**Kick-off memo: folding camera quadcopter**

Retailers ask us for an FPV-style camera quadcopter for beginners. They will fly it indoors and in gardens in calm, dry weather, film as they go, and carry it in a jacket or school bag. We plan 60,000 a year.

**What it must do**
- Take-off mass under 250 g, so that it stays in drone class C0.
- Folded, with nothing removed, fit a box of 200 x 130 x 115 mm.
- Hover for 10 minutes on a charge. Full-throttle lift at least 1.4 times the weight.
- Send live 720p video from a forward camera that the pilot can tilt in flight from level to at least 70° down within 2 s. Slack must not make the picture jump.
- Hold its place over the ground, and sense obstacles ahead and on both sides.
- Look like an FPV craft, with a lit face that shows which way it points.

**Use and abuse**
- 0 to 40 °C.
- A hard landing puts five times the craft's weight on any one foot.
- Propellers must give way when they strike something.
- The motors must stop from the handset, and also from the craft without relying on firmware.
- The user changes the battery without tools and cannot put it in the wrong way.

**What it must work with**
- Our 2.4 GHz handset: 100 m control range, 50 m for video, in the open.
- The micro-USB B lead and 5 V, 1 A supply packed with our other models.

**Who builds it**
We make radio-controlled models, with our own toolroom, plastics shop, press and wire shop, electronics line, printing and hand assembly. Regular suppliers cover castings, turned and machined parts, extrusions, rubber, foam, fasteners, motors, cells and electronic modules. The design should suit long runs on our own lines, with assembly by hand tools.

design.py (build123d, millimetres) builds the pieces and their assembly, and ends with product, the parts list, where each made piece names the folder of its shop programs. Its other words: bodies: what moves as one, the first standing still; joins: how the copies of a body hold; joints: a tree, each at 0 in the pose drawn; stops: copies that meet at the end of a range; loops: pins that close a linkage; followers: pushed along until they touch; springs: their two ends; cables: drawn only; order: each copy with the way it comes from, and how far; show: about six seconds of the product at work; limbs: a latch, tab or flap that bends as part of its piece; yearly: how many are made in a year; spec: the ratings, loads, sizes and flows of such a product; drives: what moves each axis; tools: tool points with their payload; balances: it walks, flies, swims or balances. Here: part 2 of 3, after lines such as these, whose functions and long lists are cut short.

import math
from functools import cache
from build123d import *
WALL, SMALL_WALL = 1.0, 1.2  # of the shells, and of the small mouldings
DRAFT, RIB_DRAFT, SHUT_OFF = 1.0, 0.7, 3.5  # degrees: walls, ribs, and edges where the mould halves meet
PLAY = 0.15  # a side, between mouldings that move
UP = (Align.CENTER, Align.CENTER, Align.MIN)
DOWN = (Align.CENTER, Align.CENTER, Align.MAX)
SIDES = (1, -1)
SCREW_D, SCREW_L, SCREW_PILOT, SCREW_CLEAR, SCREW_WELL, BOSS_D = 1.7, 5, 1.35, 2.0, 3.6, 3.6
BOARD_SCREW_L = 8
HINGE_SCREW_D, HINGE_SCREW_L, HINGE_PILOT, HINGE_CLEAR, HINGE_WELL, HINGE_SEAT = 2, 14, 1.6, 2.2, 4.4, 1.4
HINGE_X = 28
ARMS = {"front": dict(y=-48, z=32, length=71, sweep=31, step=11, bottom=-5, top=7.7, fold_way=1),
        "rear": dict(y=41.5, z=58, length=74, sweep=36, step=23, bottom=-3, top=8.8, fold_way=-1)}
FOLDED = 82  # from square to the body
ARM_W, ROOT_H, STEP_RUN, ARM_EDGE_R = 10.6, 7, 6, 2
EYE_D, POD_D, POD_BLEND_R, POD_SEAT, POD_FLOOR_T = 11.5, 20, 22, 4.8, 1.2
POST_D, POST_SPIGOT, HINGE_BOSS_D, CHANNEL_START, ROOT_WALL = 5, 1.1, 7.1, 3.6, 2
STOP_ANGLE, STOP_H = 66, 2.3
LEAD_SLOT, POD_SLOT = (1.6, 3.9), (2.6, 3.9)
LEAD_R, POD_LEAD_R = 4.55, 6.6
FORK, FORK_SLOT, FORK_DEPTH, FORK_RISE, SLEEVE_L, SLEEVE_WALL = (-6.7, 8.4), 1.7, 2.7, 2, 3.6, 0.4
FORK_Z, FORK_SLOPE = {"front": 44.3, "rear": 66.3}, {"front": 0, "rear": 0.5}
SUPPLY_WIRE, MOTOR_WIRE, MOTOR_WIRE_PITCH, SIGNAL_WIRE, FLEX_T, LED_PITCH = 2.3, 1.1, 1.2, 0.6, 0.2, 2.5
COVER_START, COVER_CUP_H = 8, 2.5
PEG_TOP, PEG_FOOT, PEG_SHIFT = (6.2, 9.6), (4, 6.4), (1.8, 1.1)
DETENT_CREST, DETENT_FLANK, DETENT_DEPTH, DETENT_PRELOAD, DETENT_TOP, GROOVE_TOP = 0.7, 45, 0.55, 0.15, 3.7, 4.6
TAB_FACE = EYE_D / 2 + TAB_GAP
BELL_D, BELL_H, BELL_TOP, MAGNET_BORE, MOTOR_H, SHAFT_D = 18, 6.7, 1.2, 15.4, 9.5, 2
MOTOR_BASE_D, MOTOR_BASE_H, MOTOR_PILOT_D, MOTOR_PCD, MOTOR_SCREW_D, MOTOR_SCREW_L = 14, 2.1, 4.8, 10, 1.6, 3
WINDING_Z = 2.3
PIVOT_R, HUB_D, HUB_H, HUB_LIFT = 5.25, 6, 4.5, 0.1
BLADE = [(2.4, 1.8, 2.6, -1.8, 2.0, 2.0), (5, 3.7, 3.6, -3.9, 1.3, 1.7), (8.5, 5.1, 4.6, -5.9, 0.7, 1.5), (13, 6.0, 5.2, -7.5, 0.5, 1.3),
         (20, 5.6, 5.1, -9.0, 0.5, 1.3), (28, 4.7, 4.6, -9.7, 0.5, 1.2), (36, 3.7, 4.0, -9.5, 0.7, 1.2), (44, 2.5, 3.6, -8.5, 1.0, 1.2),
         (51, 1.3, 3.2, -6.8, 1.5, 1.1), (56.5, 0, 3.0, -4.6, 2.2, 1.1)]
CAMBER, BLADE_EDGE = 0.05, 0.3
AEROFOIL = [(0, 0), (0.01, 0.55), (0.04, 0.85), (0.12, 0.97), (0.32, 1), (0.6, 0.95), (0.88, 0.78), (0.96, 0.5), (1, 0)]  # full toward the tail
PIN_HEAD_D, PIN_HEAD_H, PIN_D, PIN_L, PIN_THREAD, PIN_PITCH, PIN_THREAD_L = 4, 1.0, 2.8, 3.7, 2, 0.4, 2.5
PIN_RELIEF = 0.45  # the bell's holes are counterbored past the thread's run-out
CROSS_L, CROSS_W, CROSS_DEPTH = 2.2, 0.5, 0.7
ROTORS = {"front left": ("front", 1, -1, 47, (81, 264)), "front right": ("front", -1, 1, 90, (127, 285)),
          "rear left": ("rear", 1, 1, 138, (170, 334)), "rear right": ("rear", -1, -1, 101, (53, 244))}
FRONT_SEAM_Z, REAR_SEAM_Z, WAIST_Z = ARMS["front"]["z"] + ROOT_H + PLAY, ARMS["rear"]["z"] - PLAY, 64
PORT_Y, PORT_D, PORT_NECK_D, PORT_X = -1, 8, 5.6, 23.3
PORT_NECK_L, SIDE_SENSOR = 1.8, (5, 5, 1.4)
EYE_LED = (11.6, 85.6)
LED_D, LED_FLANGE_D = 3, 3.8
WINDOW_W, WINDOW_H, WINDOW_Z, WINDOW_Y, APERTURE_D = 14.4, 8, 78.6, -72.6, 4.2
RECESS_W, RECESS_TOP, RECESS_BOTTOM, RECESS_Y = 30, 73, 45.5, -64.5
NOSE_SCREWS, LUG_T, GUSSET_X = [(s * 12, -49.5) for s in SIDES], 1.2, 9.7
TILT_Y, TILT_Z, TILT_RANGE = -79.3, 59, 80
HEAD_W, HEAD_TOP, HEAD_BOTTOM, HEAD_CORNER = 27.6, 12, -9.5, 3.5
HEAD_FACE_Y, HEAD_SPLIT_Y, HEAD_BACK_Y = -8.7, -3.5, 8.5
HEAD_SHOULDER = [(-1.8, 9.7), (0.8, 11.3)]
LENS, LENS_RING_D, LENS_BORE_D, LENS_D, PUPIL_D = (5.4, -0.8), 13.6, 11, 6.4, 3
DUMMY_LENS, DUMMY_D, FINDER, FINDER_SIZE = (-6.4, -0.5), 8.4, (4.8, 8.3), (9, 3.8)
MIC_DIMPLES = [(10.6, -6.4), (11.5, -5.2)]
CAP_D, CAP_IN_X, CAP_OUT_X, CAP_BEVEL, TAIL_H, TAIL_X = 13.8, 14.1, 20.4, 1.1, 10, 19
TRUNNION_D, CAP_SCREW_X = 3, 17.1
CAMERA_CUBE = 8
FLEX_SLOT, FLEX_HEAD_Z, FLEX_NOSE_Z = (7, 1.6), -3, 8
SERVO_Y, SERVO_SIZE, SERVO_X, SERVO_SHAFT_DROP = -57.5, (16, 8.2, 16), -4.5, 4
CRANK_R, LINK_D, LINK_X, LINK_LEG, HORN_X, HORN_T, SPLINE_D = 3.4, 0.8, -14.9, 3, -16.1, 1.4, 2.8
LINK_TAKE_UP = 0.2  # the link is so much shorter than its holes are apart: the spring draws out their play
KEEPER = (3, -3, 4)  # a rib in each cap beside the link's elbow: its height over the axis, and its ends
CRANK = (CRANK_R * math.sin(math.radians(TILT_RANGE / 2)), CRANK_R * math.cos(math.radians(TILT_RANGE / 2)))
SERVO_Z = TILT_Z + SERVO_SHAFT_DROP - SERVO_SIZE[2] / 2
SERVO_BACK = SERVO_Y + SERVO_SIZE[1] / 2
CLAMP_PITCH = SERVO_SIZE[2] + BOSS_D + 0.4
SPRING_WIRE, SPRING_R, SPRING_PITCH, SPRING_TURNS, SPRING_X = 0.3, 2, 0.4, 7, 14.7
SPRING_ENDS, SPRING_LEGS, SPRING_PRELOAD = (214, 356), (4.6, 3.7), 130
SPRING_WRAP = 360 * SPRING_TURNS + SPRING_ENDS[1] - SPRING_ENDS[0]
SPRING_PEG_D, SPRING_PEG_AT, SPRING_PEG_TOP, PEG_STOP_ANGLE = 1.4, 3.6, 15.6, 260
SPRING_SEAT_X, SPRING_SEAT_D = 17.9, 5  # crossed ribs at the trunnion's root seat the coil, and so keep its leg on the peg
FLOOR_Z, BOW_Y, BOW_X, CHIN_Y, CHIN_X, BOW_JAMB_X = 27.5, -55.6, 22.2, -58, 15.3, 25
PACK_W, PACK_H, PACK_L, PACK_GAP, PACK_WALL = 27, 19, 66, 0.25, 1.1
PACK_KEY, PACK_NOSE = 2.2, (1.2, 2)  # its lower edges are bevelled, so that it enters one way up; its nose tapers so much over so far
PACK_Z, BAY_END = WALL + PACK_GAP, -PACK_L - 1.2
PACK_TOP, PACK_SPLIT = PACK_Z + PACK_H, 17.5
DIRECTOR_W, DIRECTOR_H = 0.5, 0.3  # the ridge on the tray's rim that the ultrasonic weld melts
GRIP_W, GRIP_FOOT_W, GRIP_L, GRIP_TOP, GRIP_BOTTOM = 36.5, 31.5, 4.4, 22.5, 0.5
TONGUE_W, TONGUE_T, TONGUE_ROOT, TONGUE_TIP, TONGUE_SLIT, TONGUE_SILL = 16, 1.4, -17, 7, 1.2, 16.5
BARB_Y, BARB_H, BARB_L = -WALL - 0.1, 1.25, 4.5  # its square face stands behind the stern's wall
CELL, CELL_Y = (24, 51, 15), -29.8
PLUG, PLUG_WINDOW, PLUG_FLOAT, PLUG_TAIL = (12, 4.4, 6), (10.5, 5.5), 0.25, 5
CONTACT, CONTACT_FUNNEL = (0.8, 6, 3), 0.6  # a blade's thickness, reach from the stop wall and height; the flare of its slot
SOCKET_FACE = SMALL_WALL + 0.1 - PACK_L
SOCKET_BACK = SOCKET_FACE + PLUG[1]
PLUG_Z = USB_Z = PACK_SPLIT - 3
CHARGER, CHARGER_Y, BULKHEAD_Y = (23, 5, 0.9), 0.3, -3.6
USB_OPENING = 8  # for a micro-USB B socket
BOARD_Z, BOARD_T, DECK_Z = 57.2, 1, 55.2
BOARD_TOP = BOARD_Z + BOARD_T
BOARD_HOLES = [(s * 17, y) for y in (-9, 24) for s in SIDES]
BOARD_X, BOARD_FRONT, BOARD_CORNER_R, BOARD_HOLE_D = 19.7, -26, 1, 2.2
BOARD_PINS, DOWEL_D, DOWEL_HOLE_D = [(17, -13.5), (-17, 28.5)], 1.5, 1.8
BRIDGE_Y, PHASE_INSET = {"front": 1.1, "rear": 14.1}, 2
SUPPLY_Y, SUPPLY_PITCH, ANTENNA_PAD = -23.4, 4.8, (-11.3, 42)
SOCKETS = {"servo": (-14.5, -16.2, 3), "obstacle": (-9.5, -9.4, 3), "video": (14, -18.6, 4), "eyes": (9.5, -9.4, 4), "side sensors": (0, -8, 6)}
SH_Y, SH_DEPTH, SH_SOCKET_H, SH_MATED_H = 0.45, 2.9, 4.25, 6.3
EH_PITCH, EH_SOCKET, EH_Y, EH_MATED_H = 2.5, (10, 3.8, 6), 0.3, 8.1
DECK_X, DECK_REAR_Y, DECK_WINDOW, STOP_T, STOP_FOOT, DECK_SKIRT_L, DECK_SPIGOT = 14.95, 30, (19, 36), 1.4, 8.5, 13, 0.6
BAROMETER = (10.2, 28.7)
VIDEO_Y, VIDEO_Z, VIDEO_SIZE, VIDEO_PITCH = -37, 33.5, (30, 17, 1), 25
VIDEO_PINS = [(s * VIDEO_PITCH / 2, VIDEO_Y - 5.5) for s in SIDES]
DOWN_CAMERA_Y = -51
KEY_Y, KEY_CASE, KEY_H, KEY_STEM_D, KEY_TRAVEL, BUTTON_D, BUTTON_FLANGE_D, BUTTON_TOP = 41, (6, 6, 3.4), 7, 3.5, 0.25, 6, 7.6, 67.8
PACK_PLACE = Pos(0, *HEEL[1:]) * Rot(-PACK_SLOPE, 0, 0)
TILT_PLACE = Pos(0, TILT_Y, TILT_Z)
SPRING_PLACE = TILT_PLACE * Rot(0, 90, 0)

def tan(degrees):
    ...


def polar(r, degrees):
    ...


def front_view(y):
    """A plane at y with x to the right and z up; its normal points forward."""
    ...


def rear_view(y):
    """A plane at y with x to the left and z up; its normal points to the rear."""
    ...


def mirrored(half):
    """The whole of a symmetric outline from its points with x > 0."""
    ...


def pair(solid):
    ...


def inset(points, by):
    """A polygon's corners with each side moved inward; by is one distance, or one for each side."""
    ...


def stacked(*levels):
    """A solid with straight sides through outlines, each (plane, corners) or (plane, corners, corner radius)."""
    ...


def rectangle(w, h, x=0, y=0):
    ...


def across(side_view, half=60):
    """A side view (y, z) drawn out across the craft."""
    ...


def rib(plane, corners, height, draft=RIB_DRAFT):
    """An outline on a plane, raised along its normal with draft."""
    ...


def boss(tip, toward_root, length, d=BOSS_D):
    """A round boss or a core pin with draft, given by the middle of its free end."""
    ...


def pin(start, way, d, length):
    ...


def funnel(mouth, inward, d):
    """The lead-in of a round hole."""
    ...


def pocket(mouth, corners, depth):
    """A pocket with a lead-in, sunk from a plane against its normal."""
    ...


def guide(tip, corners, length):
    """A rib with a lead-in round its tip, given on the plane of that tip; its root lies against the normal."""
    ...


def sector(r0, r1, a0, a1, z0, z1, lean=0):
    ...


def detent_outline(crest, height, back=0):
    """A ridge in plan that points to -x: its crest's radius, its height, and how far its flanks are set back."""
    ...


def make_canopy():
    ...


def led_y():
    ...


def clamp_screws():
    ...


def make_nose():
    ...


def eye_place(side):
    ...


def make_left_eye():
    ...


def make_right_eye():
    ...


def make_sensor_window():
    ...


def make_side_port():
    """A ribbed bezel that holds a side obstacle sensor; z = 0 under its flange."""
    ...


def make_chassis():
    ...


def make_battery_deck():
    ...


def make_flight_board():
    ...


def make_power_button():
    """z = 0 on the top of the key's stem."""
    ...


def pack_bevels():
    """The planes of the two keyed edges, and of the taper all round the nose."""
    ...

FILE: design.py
def pack_body(way, wall=0):
    """The lower (-1) or upper (1) half of the pack's case with its cap, or the room in it."""
    start = Plane.XY.offset(PACK_SPLIT - way * wall)
    body = inset(rectangle(PACK_W, PACK_L + 3, 0, 1.5 - PACK_L / 2), [wall * side / WALL for side in (SMALL_WALL, PACK_WALL, WALL, PACK_WALL)])
    grip = inset(rectangle(GRIP_W, GRIP_L, 0, GRIP_L / 2 + 0.1), wall)
    end, grip_end = (PACK_TOP, GRIP_TOP) if way > 0 else (PACK_Z, GRIP_BOTTOM)
    lean, taper = abs(end - PACK_SPLIT) * tan(0.7), (GRIP_W - GRIP_FOOT_W) / 2
    heel = [0.1] * 4 if way > 0 else [0.2, taper, 1.2, taper]
    with BuildPart() as p:
        add(stacked((start, body), (Plane.XY.offset(end - way * wall), inset(body, [lean, lean, 0.5, lean]))))
        for plane in pack_bevels():
            split(bisect_by=plane.offset(-wall), keep=Keep.BOTTOM)
        add(stacked((start, grip), (Plane.XY.offset(grip_end - way * wall), inset(grip, heel))))
    return p.part


def pack_openings():
    """For the plug's blades, the charging socket, and the latch tongue, whose travel ends on this sill."""
    with BuildPart() as p:
        for width, y, sill in ((PLUG[0] - 3, -PACK_L, PLUG_Z - 2.5), (USB_OPENING, GRIP_L, USB_Z - 1.6), (TONGUE_W + TONGUE_SLIT, GRIP_L, TONGUE_SILL)):
            add(rib(Plane.XY.offset(sill), rectangle(width, 3.6, 0, y), PACK_SPLIT - sill, -SHUT_OFF))
    return p.part


@cache
def make_battery_tray():
    floor = PACK_Z + WALL / 4
    with BuildPart() as ribs:  # they seat socket and charger, take the push of their plugs, and wall the cell off from both
        for top, plan in ((PLUG_Z - PLUG[2] / 2, rectangle(PLUG[0] + 1, PACK_WALL, 0, SOCKET_FACE + 2.2)),
                          *[(PLUG_Z + 2, rectangle(9, PACK_WALL, s * (PACK_W / 2 - 5), SOCKET_BACK + 0.1 + PACK_WALL / 2)) for s in SIDES],
                          (PLUG_Z - 4, rectangle(PACK_W, PACK_WALL, 0, CELL_Y - CELL[1] / 2 - 0.7)), (TONGUE_SILL, rectangle(PACK_W, PACK_WALL, 0, BULKHEAD_Y)),
                          *[(USB_Z - 2.4, rectangle(SMALL_WALL, 8, s * 3, 0.7)) for s in SIDES], *[(USB_Z - 1.2, rectangle(SMALL_WALL, PACK_WALL, s * 3, -2.8)) for s in SIDES]):
            add(rib(Plane.XY.offset(top), plan, floor - top, -RIB_DRAFT))
        add(pair(guide(Plane.XY.offset(PLUG_Z + 1), rectangle(PACK_WALL, PLUG[1] + 1.2, PLUG[0] / 2 + 0.1 + PACK_WALL / 2, SOCKET_FACE + PLUG[1] / 2), PLUG_Z + 1 - floor)))
        add(pack_body(-1, WALL / 2), mode=Mode.INTERSECT)
    with BuildPart() as p:
        add(pack_body(-1))
        add([pack_body(-1, WALL), pack_openings()], mode=Mode.SUBTRACT)
        add(ribs.part)
        # Energy directors along both long rims
        with BuildSketch(front_view(0)):
            with Locations(*[(s * (PACK_W - PACK_WALL) / 2, PACK_SPLIT) for s in SIDES]):
                Trapezoid(DIRECTOR_W, DIRECTOR_H, 60, align=(Align.CENTER, Align.MIN))
        extrude(amount=PACK_L - PACK_NOSE[1] - 1)
    return p.part


def tongue_slit():
    """It widens upward, where the mould halves meet beside the tongue."""
    plan = rectangle(TONGUE_W + 2 * TONGUE_SLIT, GRIP_L + 6 - TONGUE_ROOT, 0, (TONGUE_ROOT + GRIP_L + 6) / 2)
    return rib(Plane.XY.offset(PACK_SPLIT - 0.4), plan, 8, -SHUT_OFF)


@cache
def make_battery_lid():
    under, crest = PACK_TOP - TONGUE_T, PACK_TOP + BARB_H
    with BuildPart() as p:
        add(pack_body(1))
        add([pack_body(1, WALL), pack_openings(), tongue_slit()], mode=Mode.SUBTRACT)
        # Latch tongue with its barb and thumb pad
        add(across([(TONGUE_ROOT - 4, PACK_TOP - WALL), (TONGUE_ROOT - 1, under), (TONGUE_TIP, under), (TONGUE_TIP - 0.1, PACK_TOP + 1), (GRIP_L, PACK_TOP + 1), (GRIP_L - 1, PACK_TOP),
                    (BARB_Y, PACK_TOP), (BARB_Y, crest), (BARB_Y - 0.8, crest), (BARB_Y - BARB_L, PACK_TOP), (TONGUE_ROOT - 4, PACK_TOP)], TONGUE_W / 2))
        # Lugs that locate in the tray
        for lug, roof in ((rectangle(2, 2, PACK_W / 2 - PACK_WALL - 1, PACK_NOSE[1] + 1.8 - PACK_L), PACK_TOP), (rectangle(2, GRIP_L - 2 * WALL, GRIP_W / 2 - WALL - 1, GRIP_L / 2 + 0.1), GRIP_TOP)):
            add(pair(rib(Plane.XY.offset(PACK_SPLIT), inset(lug, -0.2), roof - WALL / 2 - PACK_SPLIT, -RIB_DRAFT)))
            add(pair(rib(Plane.XY.offset(PACK_SPLIT), inset(lug, 0.1), -1.5, 10)))
    return p.part


# ---------------------------------------------------------------- arms

def arm_plan(end, wall=0):
    length = ARMS[end]["length"]
    with BuildSketch() as plan:
        with Locations((length / 2, 0)):
            Rectangle(length, ARM_W)
        Circle(EYE_D / 2 + 0.1)
        with Locations((length, 0)):
            Circle(POD_D / 2 + 0.1)
        fillet(plan.vertices().filter_by(lambda v: length / 2 < v.X < length - 1), POD_BLEND_R)
        fillet(plan.vertices().filter_by(lambda v: 1 < v.X < 5), 6)
        if wall:
            offset(amount=-wall)
    return plan.sketch


def arm_side(end, lift=0):
    """All below the arm's stepped underside, or below a line so far above it."""
    step, low, far = ARMS[end]["step"] + lift * 0.3, ARMS[end]["bottom"] + lift, ARMS[end]["length"] + 40
    with BuildPart() as p:
        with BuildSketch(Plane.XZ):
            Polygon((-40, lift), (step, lift), (step + STEP_RUN, low), (far, low), (far, -60), (-40, -60), align=None)
        extrude(amount=40, both=True)
    return p.part


def root_walls(end, wall):
    """In plan, what the thick side walls of the shallow root take from the channel."""
    step, y = ARMS[end]["step"], ARM_W / 2 - wall - (ROOT_WALL - WALL)
    with BuildSketch() as plan:
        Polygon((0, y), (step + 2, y), (step + 2 + 2 * STEP_RUN, y + 2), (0, y + 2), align=None)
        mirror(about=Plane.XZ)
    return plan.sketch


def arm_body(end, wall=0):
    """The arm as one body before its underside is cut, or the channel that a wall leaves in it."""
    step, length, bottom, top = (ARMS[end][size] for size in ("step", "length", "bottom", "top"))
    with BuildPart() as p:
        with BuildSketch(Plane.XY.offset(bottom - 1 - wall)):
            add(arm_plan(end, wall))
        extrude(amount=top - bottom + 1, taper=DRAFT)
        fillet(p.faces().sort_by(Axis.Z)[-1].edges(), ARM_EDGE_R - wall)
        with BuildSketch(Plane.XZ):
            Polygon((-10, ROOT_H - wall), (step + 3.5, ROOT_H - wall), (step + 2 * STEP_RUN, top + 0.5 - wall), (-10, top + 0.5), align=None)
        extrude(amount=10, both=True, mode=Mode.SUBTRACT)
        with Locations((length, 0, ROOT_H - wall)):
            Cone(POD_D / 2 + 0.3 + wall, POD_D / 2 + 1.3 + wall, 3, align=UP, mode=Mode.SUBTRACT)
        if wall:
            with Locations((length, 0, POD_SEAT - wall * POD_FLOOR_T / WALL)):
                Cylinder(POD_D / 2 - 0.5, 6, align=UP, mode=Mode.SUBTRACT)
            with BuildSketch(Plane.XY.offset(bottom - 1 - wall)):
                add(root_walls(end, wall))
            extrude(amount=top - bottom + 1, taper=-DRAFT, mode=Mode.SUBTRACT)
            split(bisect_by=Plane((CHANNEL_START + wall - WALL, 0, 0), z_dir=(1, 0, -tan(DRAFT))))
    return p.part


def stop_arc(end):
    """The angles on the eye between which the hinge's stop runs."""
    half = (FOLDED + ARMS[end]["sweep"] + STOP_ANGLE) / 2
    return 180 - half, 180 + half


def cover_screws(end):
    return [ARMS[end]["step"] + STEP_RUN + 5, ARMS[end]["length"] - 14]


MOTOR_HOLES = [polar(MOTOR_PCD / 2, a) for a in (0, 120, 240)]


@cache
def arm(end):
    """The arm that folds anticlockwise; z = 0 under its root."""
    length, (a0, a1), up = ARMS[end]["length"], stop_arc(end), (0, 0, 1)
    bottom, top = ARMS[end]["bottom"], ARMS[end]["top"]
    seat = bottom + COVER_CUP_H
    with BuildPart() as p:
        add(arm_body(end))
        add([arm_body(end, WALL), arm_side(end)], mode=Mode.SUBTRACT)
        # Eye: detent ridges, bore, the stop's track and the leads' way out
        for angle in (-FOLDED, ARMS[end]["sweep"]):
            with BuildSketch(Plane.XY.offset(STOP_H).rotated((0, 0, angle))):
                Polygon(*detent_outline(TAB_FACE + DETENT_DEPTH, 1), align=None)
            extrude(amount=DETENT_TOP - STOP_H)
        add(boss((0, 0, ROOT_H), (0, 0, -1), ROOT_H, POST_D + 0.2), mode=Mode.SUBTRACT)
        add(Solid.make_cone(POST_D / 2 + 0.5, POST_D / 2 + 0.1, 0.4), mode=Mode.SUBTRACT)
        add(sector(POST_D / 2 - 0.5, EYE_D, a0, a1, -1, STOP_H), mode=Mode.SUBTRACT)
        for x, z, slot in ((LEAD_R, ROOT_H, LEAD_SLOT), (length - POD_LEAD_R, POD_SEAT, POD_SLOT)):
            with Locations((x, 0, z)):
                Box(*slot, 4, mode=Mode.SUBTRACT)
        # Pod: the motor's well, pilot and screw holes
        with Locations((length, 0, POD_SEAT)):
            Cone(MOTOR_BASE_D / 2 + 1.2, MOTOR_BASE_D / 2 + 1.3, 3, align=UP, mode=Mode.SUBTRACT)
            Cylinder(MOTOR_PILOT_D / 2 + 0.1, 4, mode=Mode.SUBTRACT)
            with Locations(*MOTOR_HOLES):
                Cylinder(MOTOR_SCREW_D / 2 + 0.15, 4, mode=Mode.SUBTRACT)
        add(funnel((length, 0, POD_SEAT), (0, 0, -1), MOTOR_PILOT_D + 0.2), mode=Mode.SUBTRACT)
        # Bosses and rests for the cover
        for x in cover_screws(end):
            add(boss((x, 0, seat), up, top - 0.7 - seat - 0.2 * (end == "rear")))
            add(boss((x, 0, seat + SCREW_L + 1), (0, 0, -1), SCREW_L + 1, SCREW_PILOT - 0.1), mode=Mode.SUBTRACT)
        for angle in (-60, 60) if end == "rear" else ():
            foot = Plane((length, 0, POD_SEAT - WALL), x_dir=(*polar(1, angle), 0))
            add(rib(foot, rectangle(2.6, WALL, POD_D / 2 - 1.8), bottom + SMALL_WALL + WALL - POD_SEAT))
    return p.part


def other_hand(solid):
    with BuildPart() as p:
        add(solid)
        mirror(about=Plane.XZ, mode=Mode.REPLACE)
    return p.part


def make_front_left_arm():
    return arm("front")


def make_front_right_arm():
    return other_hand(arm("front"))


def make_rear_left_arm():
    return other_hand(arm("rear"))


def make_rear_right_arm():
    return arm("rear")


def peg(wall=0):
    """The front leg, or its core."""
    length, floor = ARMS["front"]["length"], -ARMS["front"]["z"]
    with BuildPart() as p:
        for z, (along, wide), shift in zip((ARMS["front"]["bottom"] + 0.5 + wall, floor + wall * 1.5), (PEG_TOP, PEG_FOOT), PEG_SHIFT):
            with BuildSketch(Plane.XY.offset(z)):
                with Locations((length + shift, 0)):
                    SlotOverall(wide - 2 * wall, along - 2 * wall, rotation=90)
        loft(ruled=True)
        fillet(p.faces().sort_by(Axis.Z)[0].edges(), 1.2 - wall * 0.8)
    return p.part


def peg_skirt():
    """A wall inside the pod, open toward the leads, that hands the leg's loads to the pod's wall and floor."""
    bottom, top, r = ARMS["front"]["bottom"], POD_SEAT - POD_FLOOR_T, POD_D / 2 - WALL - 0.12
    return Pos(ARMS["front"]["length"], 0) * sector(r - WALL - 0.2, r, -125, 125, bottom + WALL / 2, top, (top - bottom) * tan(DRAFT))


@cache
def arm_cover(end):
    bottom = ARMS[end]["bottom"]
    with BuildPart() as p:
        with BuildSketch(Plane.XY.offset(bottom)):
            add(arm_plan(end, WALL + 0.2))
            add(root_walls(end, WALL + 0.3), mode=Mode.SUBTRACT)
            with Locations((COVER_START, 0)):
                Rectangle(20, 20, align=(Align.MAX, Align.CENTER), mode=Mode.SUBTRACT)
        extrude(amount=SMALL_WALL - bottom)
        add(arm_side(end, SMALL_WALL), mode=Mode.INTERSECT)
        add(arm_side(end), mode=Mode.SUBTRACT)
        with Locations(*[(x, 0, bottom) for x in cover_screws(end)]):
            Cylinder(SCREW_WELL / 2 + 0.9, COVER_CUP_H, align=UP)
            Cylinder(SCREW_WELL / 2, COVER_CUP_H - WALL, align=UP, mode=Mode.SUBTRACT)
            Cylinder(SCREW_CLEAR / 2, COVER_CUP_H, align=UP, mode=Mode.SUBTRACT)
        if end == "front":
            add(peg_skirt())
            add(peg())
            add(peg(WALL), mode=Mode.SUBTRACT)
    return p.part


def make_front_arm_cover():
    return arm_cover("front")


def make_rear_arm_cover():
    return arm_cover("rear")


# ---------------------------------------------------------------- rotors

def blade_line(row, side):
    """A blade section's upper (1) or lower (-1) face, or its camber line (0), from the leading edge to the trailing edge."""
    x, y0, z0, y1, z1, thick = row
    points = [Vector(x, y0 + (y1 - y0) * s, z0 + (z1 - z0) * s + 4 * CAMBER * (y0 - y1) * s * (1 - s) + side * (BLADE_EDGE + (thick - BLADE_EDGE) * full) / 2) for s, full in AEROFOIL]
    return Edge.make_spline(points, parameters=[math.sqrt(s) if side else s for s, _ in AEROFOIL])


@cache
def make_anticlockwise_blade():
    """Its pivot on the z axis, z = 0 on the bell."""
    sections = []
    for row in BLADE:
        top, under = blade_line(row, 1), blade_line(row, -1)
        sections.append(Face(Wire([top, Edge.make_line(top @ 1, under @ 1), under, Edge.make_line(under @ 0, top @ 0)])))
    with BuildPart() as p:
        with Locations((0, 0, HUB_LIFT)):
            Cylinder(HUB_D / 2, HUB_H, align=UP)
        fillet(p.edges().sort_by(Axis.Z)[-1], 0.4)
        loft(sections)
        with Locations((0, 0, HUB_LIFT + HUB_H)):
            CounterBoreHole(PIN_D / 2 + 0.1, PIN_HEAD_D / 2 + 0.1, HUB_H + 2 * HUB_LIFT - PIN_L)
    return p.part


def make_clockwise_blade():
    return other_hand(make_anticlockwise_blade())


def cross_recess(length=CROSS_L, width=CROSS_W):
    a, b = length / 2, width / 2
    return [(c * x - s * y, s * x + c * y) for c, s in ((1, 0), (0, 1), (-1, 0), (0, -1)) for x, y in ((a, -b), (a, b), (b, b))]


def blade_screw_profile(thread_d=PIN_THREAD):
    top = PIN_L + PIN_HEAD_H
    return [(0, -PIN_THREAD_L), (thread_d / 2 - 0.15, -PIN_THREAD_L), (thread_d / 2, 0.15 - PIN_THREAD_L), (thread_d / 2, 0), (PIN_D / 2, 0), (PIN_D / 2, PIN_L),
            (PIN_HEAD_D / 2, PIN_L), (PIN_HEAD_D / 2, top - 0.25), (PIN_HEAD_D / 2 - 0.25, top), (0, top)]


def make_blade_screw():
    """An M2 shoulder screw that the blade swings on; z = 0 under its shoulder, which seats on the bell."""
    with BuildPart() as p:
        with BuildSketch(Plane.XZ):
            Polygon(*blade_screw_profile(), align=None)
        revolve(axis=Axis.Z)
        with BuildSketch(Plane.XY.offset(PIN_L + PIN_HEAD_H)):
            Polygon(*cross_recess(), align=None)
        extrude(amount=-CROSS_DEPTH, mode=Mode.SUBTRACT)
    return p.part


def make_motor_bell():
    """Bell, magnets and shaft; z = 0 on its top."""
    with BuildPart() as p:
        Cylinder(BELL_D / 2, BELL_H, align=DOWN)
        chamfer(p.edges().sort_by(Axis.Z)[-1], 0.6)
        with Locations((0, 0, -BELL_TOP)):
            Cylinder(MAGNET_BORE / 2, BELL_H, align=DOWN, mode=Mode.SUBTRACT)
        with BuildSketch() as windows:
            Circle(MAGNET_BORE / 2 - 0.2)
            Circle(3.2, mode=Mode.SUBTRACT)
            for angle, width in ((0, 3.6), (90, 1.6)):
                Rectangle(BELL_D, width, rotation=angle, mode=Mode.SUBTRACT)
            fillet(windows.vertices(), 0.7)
        extrude(amount=-BELL_TOP, mode=Mode.SUBTRACT)
        with Locations(*[(s * PIVOT_R, 0) for s in SIDES]):
            Cylinder(1.75, PIN_THREAD_L, align=DOWN)
            Cylinder(PIN_THREAD / 2, PIN_THREAD_L, align=DOWN, mode=Mode.SUBTRACT)
            Cylinder(PIN_THREAD / 2 + 0.05, PIN_RELIEF, align=DOWN, mode=Mode.SUBTRACT)
        Cylinder(SHAFT_D / 2, MOTOR_H + 1.7, align=DOWN)
        with Locations((0, 0, -MOTOR_H - 1.1)):
            Cylinder(1.8, 0.3, align=DOWN)  # shaft clip
    return p.part


def make_motor_stator():
    """Base with its notch for the leads, bearing tube and nine wound teeth; z = 0 on the pod's seat."""
    with BuildPart() as p:
        Cylinder(MOTOR_BASE_D / 2, MOTOR_BASE_H, align=UP)
        with Locations((-POD_LEAD_R, 0)):
            Box(*POD_SLOT, MOTOR_BASE_H, align=UP, mode=Mode.SUBTRACT)
        with Locations((0, 0, -1)):
            Cylinder(MOTOR_PILOT_D / 2, MOTOR_H - BELL_TOP + 0.9, align=UP)
        with BuildSketch(Plane.XY.offset(2.8)):
            Circle(MAGNET_BORE / 2 - 0.2)
            Circle(MAGNET_BORE / 2 - 0.8, mode=Mode.SUBTRACT)
            with PolarLocations(7, 9, 20):
                Rectangle(2, 1, mode=Mode.SUBTRACT)
            Circle(3.8)
        extrude(amount=3)
        for tooth in range(9):
            with BuildSketch(Plane.YZ.rotated((0, 0, 40 * tooth)).offset(3.6)):
                with Locations((0, WINDING_Z + 2)):
                    RectangleRounded(2.4, 4, 1)
            extrude(amount=3.3)
        Cylinder(SHAFT_D / 2 + 0.03, 2 * MOTOR_H, mode=Mode.SUBTRACT)
        with Locations(*MOTOR_HOLES):
            Cylinder(MOTOR_SCREW_D / 2, MOTOR_BASE_H, align=UP, mode=Mode.SUBTRACT)
    return p.part


# ---------------------------------------------------------------- camera

def head_outline(shrink=0):
    x, c = HEAD_W / 2, HEAD_CORNER
    return inset(mirrored([(x - c, HEAD_BOTTOM), (x, HEAD_BOTTOM + c), (x, HEAD_TOP - c), (x - c, HEAD_TOP)]), shrink)


def head_front_body(wall=0):
    """The bevelled front of the camera head, or the room in it."""
    rim = head_outline()
    face = inset(rim, [1, 1.5, 1.2, 0.8, 1.2, 1.5, 1, 0.8])
    levels = (HEAD_SPLIT_Y + wall, rim), (HEAD_SPLIT_Y - 0.8, inset(rim, 0.03)), (HEAD_FACE_Y + wall, face)
    return stacked(*[(front_view(y), inset(outline, wall), 1.5 - wall) for y, outline in levels])


def head_front_room(wall):
    low = HEAD_SHOULDER[0][1] - wall * 1.1
    return head_front_body(wall) & across([(-20, -20), (0, -20), (0, HEAD_TOP + 1.4 - wall * 1.1), (HEAD_FACE_Y, low), (-20, low)])


def head_back_body(wall=0):
    rim = head_outline(wall)
    waist, back = inset(rim, 0.12), inset(rim, [1.4, 0.3, 2.2, 3, 2.2, 0.3, 1.4, 1.5])
    return stacked((front_view(HEAD_SPLIT_Y - wall), rim, 1.5 - wall), (front_view(3.5), waist, 1.5 - wall), (front_view(HEAD_BACK_Y - wall), back, 1.5 - wall))


HEAD_PINS = [(-8.5, 4), (-8.5, -3)]


@cache
def make_camera_front():
    face, inside = front_view(HEAD_FACE_Y), HEAD_FACE_Y + SMALL_WALL
    with BuildPart() as p:
        add(head_front_body())
        # The lower shoulder beside the finder
        (x0, z0), (x1, z1) = HEAD_SHOULDER
        scoop = [(-16, z0), (x0, z0), (x1, z1), (x1, 16), (-16, 16)]
        add(stacked((front_view(HEAD_FACE_Y), scoop), (front_view(HEAD_SPLIT_Y), [(x, z + HEAD_TOP - z0 + 0.1) for x, z in scoop])), mode=Mode.SUBTRACT)
        add(head_front_room(SMALL_WALL), mode=Mode.SUBTRACT)
        add([pin((x, HEAD_FACE_Y + 0.3, z), (0, -1, 0), 0.8, 1) for x, z in MIC_DIMPLES], mode=Mode.SUBTRACT)
        for (x, z), d, high in ((LENS, LENS_RING_D, 2), (DUMMY_LENS, DUMMY_D, 1.4)):
            with Locations(face.location * Pos(x, z, -0.2)):
                Cone(d / 2, d / 2 - 0.3, high + 0.2, align=UP)
        with Locations(face.location * Pos(*LENS)):
            with Locations((0, 0, 0.3)):
                Cone(LENS_BORE_D / 2 - 1, LENS_BORE_D / 2 + 0.1, 1.8, align=UP, mode=Mode.SUBTRACT)
            Cone(LENS_D / 2 + 0.9, LENS_D / 2 + 0.5, 1.1, align=UP)
            with Locations((0, 0, 0.7)):
                Cone(PUPIL_D / 2, PUPIL_D / 2 + 0.6, 0.5, align=UP, mode=Mode.SUBTRACT)
            Cylinder(PUPIL_D / 2, 6, mode=Mode.SUBTRACT)
            with Locations((0, 0, -0.1)):
                Cylinder(LENS_D / 2 + 0.1, 3, align=DOWN, mode=Mode.SUBTRACT)
        with Locations(face.location * Pos(*DUMMY_LENS, 0.4)):
            Cone(DUMMY_D / 2 - 1.8, DUMMY_D / 2 - 1, 1.1, align=UP, mode=Mode.SUBTRACT)
            with Locations((0, 0, -2.3)):
                add(Solid.make_sphere(2.9, angle1=45))
        with BuildSketch(face.offset(-0.1)):
            with Locations(FINDER):
                RectangleRounded(*FINDER_SIZE, 0.9)
        extrude(amount=0.5)
        with BuildSketch(face.offset(0.05)):
            with Locations(FINDER):
                RectangleRounded(FINDER_SIZE[0] - 3.4, FINDER_SIZE[1] - 1.6, 0.3)
        extrude(amount=0.5, mode=Mode.SUBTRACT)
        # The module's pocket and two dowels
        with BuildSketch(front_view(inside - 0.1)):
            with Locations(LENS):
                Rectangle(CAMERA_CUBE + 0.2 + 2 * SMALL_WALL, CAMERA_CUBE + 0.2 + 2 * SMALL_WALL)
                Rectangle(CAMERA_CUBE, CAMERA_CUBE, mode=Mode.SUBTRACT)
        extrude(amount=-2.6)
        add(pocket(rear_view(inside + 2.5), rectangle(CAMERA_CUBE + 0.2, CAMERA_CUBE + 0.2, -LENS[0], LENS[1]), 2.5), mode=Mode.SUBTRACT)
        for x, z in HEAD_PINS:
            add(boss((x, HEAD_SPLIT_Y + 1.5, z), (0, -1, 0), HEAD_SPLIT_Y + 1.7 - inside, 1.4))
    return p.part


def on_spring_leg(k, along, outward=0):
    """A point of the spring's leg at the head (0) or at the cap (1), in the cap's frame."""
    angle = SPRING_ENDS[k]
    return Vector(*polar(SPRING_R + outward, angle), SPRING_X + k * SPRING_PITCH * SPRING_WRAP / 360) + Vector(polar(along if k else -along, angle + 90))


def make_tilt_spring():
    """In the left cap's frame."""
    start, end = on_spring_leg(0, 0), on_spring_leg(1, 0)
    with BuildPart() as p:
        with BuildSketch(Plane.XY.offset(start.Z - SPRING_WIRE * 0.6)):
            Circle(SPRING_R + SPRING_WIRE * 0.55)
            Circle(SPRING_R - SPRING_WIRE * 0.55, mode=Mode.SUBTRACT)
        extrude(amount=end.Z - start.Z + SPRING_WIRE * 1.2)
        add([pin(root, on_spring_leg(k, 1) - root, SPRING_WIRE, SPRING_LEGS[k]) for k, root in enumerate((start, end))])
    return p.part


def head_side_holes():
    """Trunnion bores on both sides and the link's hole on the right, by side."""
    bores = {s: [pin((s * (HEAD_W / 2 + 1), 0, 0), (-s, 0, 0), TRUNNION_D + 0.2, 2.6)] for s in SIDES}
    bores[-1].append(pin((-HEAD_W / 2 - 1, *CRANK), (1, 0, 0), LINK_D + 0.2, 2.6))
    return bores


@cache
def make_camera_back():
    with BuildPart() as p:
        add(head_back_body())
        add(head_back_body(SMALL_WALL), mode=Mode.SUBTRACT)
        for x, z in HEAD_PINS:  # dowel sockets
            add(boss((x, HEAD_SPLIT_Y, z), (0, 1, 0), HEAD_BACK_Y - HEAD_SPLIT_Y - WALL / 2))
            add(pin((x, HEAD_SPLIT_Y, z), (0, 1, 0), 1.55, 3), mode=Mode.SUBTRACT)
        peg = on_spring_leg(0, SPRING_PEG_AT, (SPRING_WIRE + SPRING_PEG_D) / 2)
        add(pin((SPRING_PEG_TOP, peg.Y, -peg.X), (-1, 0, 0), SPRING_PEG_D, SPRING_PEG_TOP - HEAD_W / 2 + WALL / 2))  # spring's peg
        add([hole for holes in head_side_holes().values() for hole in holes], mode=Mode.SUBTRACT)
        with Locations((LENS[0], HEAD_BACK_Y, FLEX_HEAD_Z)):
            Box(FLEX_SLOT[0], 4, FLEX_SLOT[1], mode=Mode.SUBTRACT)  # flex cable's slot
    return p.part


def cap_body(wall=0):
    """A camera cap with its tail, or the room in it; z along the tilt axis, y to the rear."""
    r, inner, tail = CAP_D / 2 - wall, CAP_IN_X - wall, RECESS_Y - TILT_Y
    with BuildPart() as p:
        with BuildSketch(Plane.XZ):
            Polygon((0, inner), (r, inner), (r - 0.1, CAP_OUT_X - CAP_BEVEL - wall * 0.4), (r - 0.1 - CAP_BEVEL + wall * 0.6, CAP_OUT_X - wall), (0, CAP_OUT_X - wall), align=None)
        revolve(axis=Axis.Z)
        plan = rectangle(TAIL_H - 2 * wall, tail + wall, 0, (tail + wall) / 2)
        add(stacked((Plane.XY.offset(inner), plan), (Plane.XY.offset(TAIL_X - wall), inset(plan, [0, 0.08, 0, 0.08]))))
    return p.part


def cap_pilot():
    return pin((0, RECESS_Y - TILT_Y, CAP_SCREW_X), (0, -1, 0), SCREW_PILOT, SCREW_L + 0.2)

@cache
def make_camera_cap():
    tail = RECESS_Y - TILT_Y
    with BuildPart() as p:
        add(cap_body())
        add(cap_body(WALL), mode=Mode.SUBTRACT)
        with Locations((0, 0, HEAD_W / 2 - 1.6)):  # trunnion
            Cylinder(TRUNNION_D / 2, CAP_OUT_X - WALL / 2 - HEAD_W / 2 + 1.6, align=UP)
        chamfer(p.edges().sort_by(Axis.Z)[0], 0.3)
        with Locations((0, tail - 3, CAP_SCREW_X - 1.6)):  # screw lug
            Box(3.4, 6, TAIL_X - WALL / 2 - CAP_SCREW_X + 1.6, align=UP)
        # The keeper rib, the stop for the head's peg, and the spring's seat
        x, y0, y1 = KEEPER
        roof, keeper, stop = CAP_OUT_X - WALL / 2, -LINK_X + LINK_D / 2 + PLAY, SPRING_PEG_TOP - 0.9
        add(rib(Plane.XY.offset(keeper), rectangle(WALL, y1 - y0, x - 0.1, (y0 + y1) / 2), roof - keeper, -0.5))
        add(rib(Plane.XY.offset(stop).rotated((0, 0, PEG_STOP_ANGLE)), rectangle(2.8, WALL, CAP_D / 2 - 2), roof - stop - 0.4, -0.5))
        add([rib(Plane.XY.offset(SPRING_SEAT_X).rotated((0, 0, angle)), rectangle(SPRING_SEAT_D, WALL), roof - SPRING_SEAT_X, -RIB_DRAFT) for angle in (0, 90)])
        add([cap_pilot(), pin((0, 0, HEAD_W / 2 - 2), (0, 0, 1), 1.2, 7)], mode=Mode.SUBTRACT)
    return p.part


def make_camera_module():
    """A 720p module; z = 0 on its shoulder, the lens along +z."""
    with BuildPart() as p:
        Box(CAMERA_CUBE, CAMERA_CUBE, 4, align=DOWN)
        Cylinder(LENS_D / 2, WALL, align=UP)
        with Locations((0, 0, WALL - 0.4)):
            Cone(1.2, 2.2, 0.4, align=UP, mode=Mode.SUBTRACT)
    return p.part


def make_servo_case():
    """On the output's axis, which is x."""
    with BuildPart() as p:
        with Locations((SERVO_X, 0, SERVO_Z - TILT_Z)):
            Box(*SERVO_SIZE)
        fillet(p.edges().filter_by(Axis.X), 0.6)
        add(pin((SERVO_X - SERVO_SIZE[0] / 2, 0, 0), (-1, 0, 0), 6, 1.2))
        add(pin((SERVO_X - SERVO_SIZE[0] / 2 + 2, 0, 0), (-1, 0, 0), SPLINE_D + 0.1, 4), mode=Mode.SUBTRACT)
    return p.part


def spline_section(grow=0):
    with BuildSketch() as s:
        RegularPolygon(SPLINE_D / 2 + grow, 8)
    return s.sketch


def make_servo_output():
    with BuildPart() as p:
        add(pin((SERVO_X - SERVO_SIZE[0] / 2 + 1.9, 0, 0), (-1, 0, 0), SPLINE_D, SERVO_X - SERVO_SIZE[0] / 2 + 1.9 - HORN_X))
        with BuildSketch(Plane.YZ.offset(HORN_X)):
            add(spline_section(-0.2))
        extrude(amount=-HORN_T)
        add(pin((HORN_X - HORN_T, 0, 0), (1, 0, 0), 1.1, 4), mode=Mode.SUBTRACT)
    return p.part


def make_servo_horn():
    with BuildPart() as p:
        with BuildSketch(Plane.YZ.offset(HORN_X)):
            Circle(2.3)
            SlotCenterPoint((CRANK[0] / 2, CRANK[1] / 2), CRANK, 2.8)
            add(spline_section(-0.2), mode=Mode.SUBTRACT)
            with Locations(CRANK):
                Circle(LINK_D / 2 + 0.05, mode=Mode.SUBTRACT)
        extrude(amount=-HORN_T)
    return p.part


LINK_BEND_R, LINK_SPAN = 0.8, SERVO_Y - TILT_Y - LINK_TAKE_UP


def make_tilt_link():
    """A wire from the head's crank hole at y = 0 to the horn's; the cap's keeper and the nose's slot hold its legs in."""
    with BuildPart() as p:
        with BuildLine() as path:
            FilletPolyline((LINK_LEG, 0), (0, 0), (0, LINK_SPAN), (-LINK_LEG, LINK_SPAN), radius=LINK_BEND_R)
        with BuildSketch(Plane.YZ.offset(LINK_LEG)):
            Circle(LINK_D / 2)
        sweep(path=path.wire())
    return p.part


def make_servo_clamp():
    with BuildPart() as p:
        with BuildSketch():
            SlotCenterToCenter(CLAMP_PITCH, 5.6)
            with GridLocations(CLAMP_PITCH, 0, 2, 1):
                Circle(SCREW_CLEAR / 2, mode=Mode.SUBTRACT)
        extrude(amount=SMALL_WALL)
    return p.part



def make_screw(d, length, head_d, head_h, point):
    """A pan head screw with a cross recess; z = 0 under its head."""
    with BuildPart() as p:
        with BuildSketch(Plane.XZ):
            tip = [(d * 0.1, -length), (d / 2, d * 0.8 - length)] if point else [(d * 0.38, -length), (d / 2, 0.2 - length)]
            Polygon((0, -length), *tip, (d / 2, 0), (head_d / 2, 0), (head_d / 2, head_h * 0.58), (head_d * 0.34, head_h), (0, head_h), align=None)
        revolve(axis=Axis.Z)
        with BuildSketch(Plane.XY.offset(head_h)):
            Polygon(*cross_recess(d * 1.1, d * 0.25), align=None)
        extrude(amount=-head_h * 0.6, mode=Mode.SUBTRACT)
    return p.part


def make_tapping_screw(d, length):
    return make_screw(d, length, round(1.9 * d, 1), round(0.83 * d, 2), True)


def make_led():
    with BuildPart() as p:
        Cylinder(LED_D / 2, 5.16, align=UP)
        fillet(p.edges().sort_by(Axis.Z)[-1], LED_D / 2 - 0.1)
        Cylinder(LED_FLANGE_D / 2, 1, align=UP)
        with GridLocations(2.5, 0, 2, 1):
            Box(0.5, 0.5, 4, align=DOWN)
    return p.part


def make_obstacle_sensor():
    with BuildPart() as p:
        Box(11, 6.5, 2.2, align=DOWN)
        Cylinder(APERTURE_D / 2 - 0.1, 1.2, align=UP)
        fillet(p.edges().sort_by(Axis.Z)[-1], 0.8)
    return p.part


def make_side_sensor():
    """Emitter and receiver behind one barrel; z = 0 on its shoulder."""
    with BuildPart() as p:
        Box(*SIDE_SENSOR, align=DOWN)
        Cylinder(LED_D / 2, PORT_NECK_L + 0.5, align=UP)
        fillet(p.edges().sort_by(Axis.Z)[-1], 0.5)
    return p.part


def make_video_board():
    with BuildPart() as p:
        Box(*VIDEO_SIZE, align=UP)
        with GridLocations(VIDEO_PITCH, 0, 2, 1):
            Hole(SCREW_CLEAR / 2)
        with Locations(*[(x, y - VIDEO_Y) for x, y in VIDEO_PINS]):
            Hole(DOWEL_HOLE_D / 2)
        with Locations((0, 1, VIDEO_SIZE[2])):
            Box(13, 9, 1.6, align=UP)
        with Locations(*[(s * 5.5, -6.2, VIDEO_SIZE[2]) for s in SIDES]):
            Box(9, 3.4, 1.2, align=UP)
    return p.part


def make_key_case():
    with BuildPart() as p:
        Box(*KEY_CASE, align=UP)
        with GridLocations(0, 4.5, 1, 2):
            Box(9, 0.7, 0.3, align=UP)
        with Locations((0, 0, 2 - KEY_TRAVEL)):
            Cylinder(KEY_STEM_D / 2 + 0.55, 0.8 + KEY_TRAVEL, align=UP, mode=Mode.SUBTRACT)
            Cylinder(KEY_STEM_D / 2 + 0.05, KEY_H, align=UP, mode=Mode.SUBTRACT)
    return p.part


def make_key_plunger():
    with BuildPart() as p:
        with Locations((0, 0, 2)):
            Cylinder(KEY_STEM_D / 2, KEY_H - 2, align=UP)
            Cylinder(KEY_STEM_D / 2 + 0.5, 0.8, align=UP)
    return p.part


def plug_nose(poles, grip=0):
    """The keyed end of a JST SH plug."""
    with BuildPart() as p:
        with BuildSketch(Plane.XY.offset(SH_SOCKET_H)):
            with Locations((0, SH_Y)):
                Rectangle(poles + 0.4 + grip, 1.9 + grip)
            with Locations((0, SH_Y + 0.6)):
                Rectangle(poles + 1.2, 0.7)
        extrude(amount=-3)
    return p.part


def make_socket(poles):
    with BuildPart() as p:
        with Locations((0, SH_Y)):
            Box(poles + 2, SH_DEPTH, SH_SOCKET_H, align=UP)
        with Locations(*[(k - (poles - 1) / 2, -1.3) for k in range(poles)]):
            Box(0.3, 1.2, 0.2, align=UP)
        add(plug_nose(poles), mode=Mode.SUBTRACT)
    return p.part


def make_plug(poles):
    with BuildPart() as p:
        with Locations((0, SH_Y, SH_SOCKET_H)):
            Box(poles + 1.2, SH_DEPTH - 0.1, SH_MATED_H - SH_SOCKET_H, align=UP)
        add(plug_nose(poles, 0.03))
    return p.part


def motor_plug_nose(grip=0):
    """The keyed end of a JST EH plug."""
    w, depth, h = EH_SOCKET
    with BuildPart() as p:
        with BuildSketch(Plane.XY.offset(h)):
            with Locations((0, EH_Y - 0.2)):
                Rectangle(w - 2 + grip, depth - 1.4 + grip)
            with Locations((0, EH_Y - 0.9)):
                Rectangle(w - 1, 1)
        extrude(amount=1.6 - h)
    return p.part


def make_motor_socket():
    with BuildPart() as p:
        with Locations((0, EH_Y)):
            Box(*EH_SOCKET, align=UP)
        add(motor_plug_nose(), mode=Mode.SUBTRACT)
    return p.part


def make_motor_plug():
    w, depth, h = EH_SOCKET
    with BuildPart() as p:
        with Locations((0, EH_Y, h)):
            Box(w - 0.5, depth, EH_MATED_H - h, align=UP)
        add(motor_plug_nose(0.03))
    return p.part


def make_lead_sleeve():
    """A silicone sleeve, drawn flat by the three leads in it; along z."""
    with BuildPart() as p:
        with BuildSketch():
            SlotCenterToCenter(2 * MOTOR_WIRE_PITCH, MOTOR_WIRE + 2 * SLEEVE_WALL, rotation=90)
            SlotCenterToCenter(2 * MOTOR_WIRE_PITCH, MOTOR_WIRE, rotation=90, mode=Mode.SUBTRACT)
        extrude(amount=SLEEVE_L / 2, both=True)
    return p.part


def make_barometer_foam():
    """It keeps the rotors' draught off the barometer, which dents it."""
    with BuildPart() as p:
        Box(4.4, 4.4, 3, align=UP)
        Box(2.8, 2.8, 1.1, align=UP, mode=Mode.SUBTRACT)
    return p.part


def make_cell():
    with BuildPart() as p:
        Box(*CELL, align=UP)
        fillet(p.edges().filter_by(Axis.Y), 2)
    return p.part


def make_charger():
    """Switch-mode charger with its inductor, its chip and its micro-USB B socket."""
    with BuildPart() as p:
        with Locations((0, CHARGER_Y, USB_Z - 2.4)):
            Box(*CHARGER, align=UP)
            with Locations((6.5, 0.5, CHARGER[2])):
                Box(3, 3, 1.5, align=UP)
            with Locations((-6.5, 0.5, CHARGER[2])):
                Box(2, 2, 0.8, align=UP)
        with Locations((0, GRIP_L - 2.6, USB_Z - 1.5)):
            Box(7.6, 5, 2.8, align=UP)
        with Locations((0, GRIP_L - 2, USB_Z - 1)):
            Box(6.9, 4, 1.85, align=UP, mode=Mode.SUBTRACT)
    return p.part


def make_pack_socket():
    """Its two slots flare at the mouth."""
    thick, reach, high = CONTACT
    with BuildPart() as p:
        with Locations((0, SOCKET_FACE + PLUG[1] / 2, PLUG_Z)):
            Box(*PLUG)
        slot = rectangle(thick - 0.02, high + 0.4, SUPPLY_PITCH / 2, PLUG_Z)
        add(pair(stacked((front_view(SOCKET_FACE), inset(slot, -CONTACT_FUNNEL)), (front_view(SOCKET_FACE + CONTACT_FUNNEL), slot), (front_view(BAY_END + reach + 0.4), slot))), mode=Mode.SUBTRACT)
    return p.part


def make_bay_plug():
    """Its flange bears on the pack's side of the stop wall, two sprung wings snap behind the wall, and it floats in the window."""
    thick, reach, high = CONTACT
    (wide, tall), front = [size - 2 * PLUG_FLOAT for size in PLUG_WINDOW], BAY_END - STOP_T
    tail, edge = front - PLUG_TAIL, PLUG_WINDOW[0] / 2
    with BuildPart() as p:
        with Locations((0, BAY_END + WALL / 2, PLUG_Z)):
            Box(PLUG[0] + 1, WALL, PLUG[2] + 1.5)
        with BuildSketch(Plane.XY.offset(PLUG_Z)):
            Polygon(*mirrored([(edge - 0.6, tail), (edge + 0.5, front), (edge - 0.2, front), (edge - 1, tail + 1), (edge - 1.5, tail + 1), (edge - 1.5, front + 0.3), (wide / 2, front + 0.3),
                               (wide / 2, BAY_END)]), align=None)
        extrude(amount=tall / 2, both=True)
        blade = rectangle(thick, high, SUPPLY_PITCH / 2, PLUG_Z)
        add(pair(stacked((front_view(BAY_END + WALL), blade), (front_view(BAY_END + reach - 0.5), blade), (front_view(BAY_END + reach), inset(blade, 0.2)))))
    return p.part


# ---------------------------------------------------------------- places

def heading(name):
    end, side = ROTORS[name][:2]
    angle = -ARMS[end]["fold_way"] * ARMS[end]["sweep"]
    return angle if side > 0 else 180 - angle


def arm_place(name):
    end, side = ROTORS[name][:2]
    return Pos(side * HINGE_X, ARMS[end]["y"], ARMS[end]["z"]) * Rot(0, 0, heading(name))


def motor_place(name):
    return arm_place(name) * Pos(ARMS[ROTORS[name][0]]["length"], 0, POD_SEAT)


def bell_place(name):
    return Pos((motor_place(name) * Pos(0, 0, MOTOR_H)).position) * Rot(0, 0, ROTORS[name][3])


def blade_place(name, k):
    return Pos((bell_place(name) * Pos(SIDES[k] * PIVOT_R, 0, 0)).position) * Rot(0, 0, ROTORS[name][4][k])


def through_fork(end, along=0, side=1):
    """A point of the motor leads' straight way through their fork, so far outward of it."""
    return side * (HINGE_X + FORK[0] + along), ARMS[end]["y"] + ARMS[end]["fold_way"] * FORK[1], FORK_Z[end] + along * FORK_SLOPE[end]


def sleeve_place(name):
    end, side = ROTORS[name][:2]
    return facing(through_fork(end, 0, side), (side, 0, FORK_SLOPE[end]), BACK)


def motor_socket_place(name):
    end, side = ROTORS[name][:2]
    return Pos(side * (BOARD_X - PHASE_INSET), BRIDGE_Y[end], BOARD_TOP) * Rot(0, 0, side * 90)


def facing(at, way, x_dir=None):
    return Plane(at, x_dir=x_dir, z_dir=way).location


FLIP = Rot(180, 0, 0)
FORWARD, BACK, ACROSS = (0, -1, 0), (0, 1, 0), (1, 0, 0)

if __name__ == "__main__":
    screw, led, module, cap = make_tapping_screw(SCREW_D, SCREW_L), make_led(), make_camera_module(), make_camera_cap()
    hinge_screw, board_screw = make_tapping_screw(HINGE_SCREW_D, HINGE_SCREW_L), make_tapping_screw(SCREW_D, BOARD_SCREW_L)
    motor_screw, blade_screw = make_screw(MOTOR_SCREW_D, MOTOR_SCREW_L, 3.2, 1.3, False), make_blade_screw()
    stator, bell, port = make_motor_stator(), make_motor_bell(), make_side_port()
    blades = {1: make_anticlockwise_blade(), -1: make_clockwise_blade()}
    sockets, plugs = {poles: make_socket(poles) for poles in (3, 4, 6)}, {poles: make_plug(poles) for poles in (3, 4, 6)}
    servo_place = Pos(0, SERVO_Y, TILT_Z)
    assembly = Compound(children=[
        Location() * make_chassis(),  # Chassis-1
        Location() * make_canopy(),  # Canopy-1
        Location() * make_nose(),  # Nose-1
        eye_place(1) * make_left_eye(),  # Left eye-1
        eye_place(-1) * make_right_eye(),  # Right eye-1
        *[facing((s * EYE_LED[0], led_y(), EYE_LED[1]), FORWARD, ACROSS) * led for s in SIDES],  # Eye LED
        facing((0, WINDOW_Y + WALL, WINDOW_Z), FORWARD, ACROSS) * make_sensor_window(),  # Sensor window-1
        facing((0, WINDOW_Y + 2 * WALL, WINDOW_Z), FORWARD, ACROSS) * make_obstacle_sensor(),  # Obstacle sensor-1
        *[facing((s * (PORT_X), PORT_Y, WAIST_Z), (s, 0, 0), BACK) * port for s in SIDES],  # Side port
        *[facing((s * (PORT_X - PORT_NECK_L), PORT_Y, WAIST_Z), (s, 0, 0), BACK) * make_side_sensor() for s in SIDES],  # Side obstacle sensor
        TILT_PLACE * make_camera_front(),  # Camera front-1
        TILT_PLACE * make_camera_back(),  # Camera back-1
        TILT_PLACE * facing((LENS[0], HEAD_FACE_Y + SMALL_WALL, LENS[1]), FORWARD, ACROSS) * module,  # Camera module-1
        facing((0, DOWN_CAMERA_Y, FLOOR_Z + WALL), (0, 0, -1), ACROSS) * module,  # Camera module-2
        *[TILT_PLACE * Rot(0, s * 90, 0) * cap for s in SIDES],  # Camera cap
        SPRING_PLACE * make_tilt_spring(),  # Tilt spring-1
        servo_place * make_servo_case(),  # Tilt servo-1
        servo_place * make_servo_output(),  # Tilt servo output-1
        servo_place * make_servo_horn(),  # Servo horn-1
        servo_place * facing((HORN_X - HORN_T, 0, 0), (-1, 0, 0)) * make_tapping_screw(1.4, 3),  # Horn screw-1
        TILT_PLACE * Pos(LINK_X, CRANK[0] + LINK_TAKE_UP * 2 / 3, CRANK[1]) * make_tilt_link(),  # Tilt link-1
        facing((SERVO_X, SERVO_BACK, SERVO_Z), BACK, (0, 0, 1)) * make_servo_clamp(),  # Servo clamp-1
        *[facing((x, y + SMALL_WALL, z), BACK) * screw for x, y, z in clamp_screws()],  # Screw
        *[facing((s * CAP_SCREW_X, RECESS_Y + WALL, TILT_Z), BACK) * screw for s in SIDES],  # Screw
        *[Pos(x, y, FRONT_SEAM_Z + LUG_T) * screw for x, y in NOSE_SCREWS],  # Screw
        *[Pos(s * VIDEO_PITCH / 2, VIDEO_Y, VIDEO_Z + VIDEO_SIZE[2]) * screw for s in SIDES],  # Screw
        *[arm_place(n) * Pos(x, 0, ARMS[ROTORS[n][0]]["bottom"] + COVER_CUP_H - WALL) * FLIP * screw for n in ROTORS for x in cover_screws(ROTORS[n][0])],  # Screw
        Pos(0, VIDEO_Y, VIDEO_Z) * make_video_board(),  # Video board-1
        Location() * make_battery_deck(),  # Battery deck-1
        PACK_PLACE * make_bay_plug(),  # Bay plug-1
        Pos(0, 0, BOARD_Z) * make_flight_board(),  # Flight board-1
        *[Pos(x, y, BOARD_TOP) * board_screw for x, y in BOARD_HOLES],  # Board screw
        *[Pos(x, y, BOARD_TOP) * sockets[3] for x, y, poles in SOCKETS.values() if poles == 3],  # Three-pole socket
        *[Pos(x, y, BOARD_TOP) * sockets[4] for x, y, poles in SOCKETS.values() if poles == 4],  # Four-pole socket
        *[Pos(x, y, BOARD_TOP) * sockets[6] for x, y, poles in SOCKETS.values() if poles == 6],  # Six-pole socket
        *[Pos(x, y, BOARD_TOP) * plugs[3] for x, y, poles in SOCKETS.values() if poles == 3],  # Three-pole plug
        *[Pos(x, y, BOARD_TOP) * plugs[4] for x, y, poles in SOCKETS.values() if poles == 4],  # Four-pole plug
        *[Pos(x, y, BOARD_TOP) * plugs[6] for x, y, poles in SOCKETS.values() if poles == 6],  # Six-pole plug
        *[motor_socket_place(n) * make_motor_socket() for n in ROTORS],  # Motor socket
        *[motor_socket_place(n) * make_motor_plug() for n in ROTORS],  # Motor plug
        Pos(*BAROMETER, BOARD_TOP) * make_barometer_foam(),  # Barometer foam-1
        Pos(0, KEY_Y, BOARD_TOP) * make_key_case(),  # Power key-1
        Pos(0, KEY_Y, BOARD_TOP) * make_key_plunger(),  # Power key plunger-1
        Pos(0, KEY_Y, BOARD_TOP + KEY_H) * make_power_button(),  # Power button-1
        PACK_PLACE * make_battery_tray(),  # Battery tray-1
        PACK_PLACE * make_battery_lid(),  # Battery lid-1
        PACK_PLACE * Pos(0, CELL_Y, PACK_Z + WALL) * make_cell(),  # Battery cell-1
        PACK_PLACE * make_charger(),  # Charger board-1
        PACK_PLACE * make_pack_socket(),  # Pack socket-1
        arm_place("front left") * make_front_left_arm(),  # Front left arm-1
        arm_place("front right") * make_front_right_arm(),  # Front right arm-1
        arm_place("rear left") * make_rear_left_arm(),  # Rear left arm-1
        arm_place("rear right") * make_rear_right_arm(),  # Rear right arm-1
        *[arm_place(n) * make_front_arm_cover() for n in ROTORS if "front" in n],  # Front arm cover
        *[arm_place(n) * make_rear_arm_cover() for n in ROTORS if "rear" in n],  # Rear arm cover
        *[arm_place(n) * Pos(0, 0, -PLAY - HINGE_SEAT) * FLIP * hinge_screw for n in ROTORS],  # Hinge screw
        *[sleeve_place(n) * make_lead_sleeve() for n in ROTORS],  # Lead sleeve
        *[motor_place(n) * stator for n in ROTORS],  # Motor stator
        *[bell_place(n) * bell for n in ROTORS],  # Motor bell
        *[motor_place(n) * Pos(x, y, -POD_FLOOR_T) * FLIP * motor_screw for n in ROTORS for x, y in MOTOR_HOLES],  # Motor screw, locking patch
        *[blade_place(n, k) * blades[-1] for n in ROTORS if ROTORS[n][2] < 0 for k in (0, 1)],  # Clockwise blade
        *[blade_place(n, k) * blades[1] for n in ROTORS if ROTORS[n][2] > 0 for k in (0, 1)],  # Anticlockwise blade
        *[blade_place(n, k) * blade_screw for n in ROTORS for k in (0, 1)],  # Blade screw, thread lock
    ])


# ---------------------------------------------------------------- product

GREY, DARK_GREY, BLACK, IVORY = "#4b4f57 plastic", "#484b4f plastic", "#1e1e20 plastic", "#e8e2d0 plastic"
MOTOR = "brushless outrunner motor 1503, 3500 KV, 0.25 ohm, 3.7 V 3.5 A, sensorless"
SERVO = "micro servo 2 g, 3.7 V, 250:1 gears with potentiometer"
KEY = "tactile switch 6 x 6 x 7 mm, 1.6 N, with return dome"


def made(name, material, finish, **more):
    return {name: {"folder": name.split(",")[0].lower().replace(" ", "_"), "material": material, "finish": finish, **more}}


def bought(name, what, material, finish, grams, **more):
    return {name: {"bought": what, "material": material, "finish": finish, "grams": grams, **more}}


def tapped(d, pitch, start, end):
    return {"male": False, "d": d, "pitch": pitch, "from": list(start), "to": list(end)}


PIECES = {
    **made("Chassis", "ABS", DARK_GREY), **made("Canopy", "ABS", GREY), **made("Nose", "ABS", GREY),
    **made("Left eye", "PC", "#dca838 plastic"), **made("Right eye", "PC", "#dca838 plastic"),
    **made("Sensor window", "PC", BLACK), **made("Side port", "ABS", "#33353a plastic"),
    **made("Camera front", "ABS", BLACK), **made("Camera back", "ABS", BLACK), **made("Camera cap", "ABS", BLACK),
    **made("Tilt link", "stainless steel 304", "stainless steel"), **made("Tilt spring", "stainless spring steel 301", "stainless steel"), **made("Servo clamp", "ABS", BLACK),
    **made("Battery deck", "ABS", BLACK), **made("Flight board", "FR4", "green"), **made("Power button", "ABS", BLACK),
    **made("Battery tray", "ABS", "#2e3032 plastic"), **made("Battery lid", "ABS", "#2e3032 plastic"),
    **made("Front left arm", "ABS", BLACK), **made("Front right arm", "ABS", BLACK), **made("Rear left arm", "ABS", BLACK), **made("Rear right arm", "ABS", BLACK),
    **made("Front arm cover", "ABS", BLACK), **made("Rear arm cover", "ABS", BLACK),
    **made("Clockwise blade", "PA6-GF30", "#333436 plastic"), **made("Anticlockwise blade", "PA6-GF30", "#333436 plastic"),
    # A shoulder screw: it seats on the bell, with thread lock put on at assembly, and leaves the blade free to swing
    **made("Blade screw, thread lock", "cold-heading steel C10C", "nickel",
           threads=[{"male": True, "d": PIN_THREAD, "pitch": PIN_PITCH, "from": [0, 0, 0], "to": [0, 0, -PIN_THREAD_L]}]),
    **bought("Motor stator", MOTOR, "copper", "copper", 5.2, threads=[tapped(MOTOR_SCREW_D, 0.35, (x, y, 0), (x, y, MOTOR_BASE_H)) for x, y in MOTOR_HOLES]),
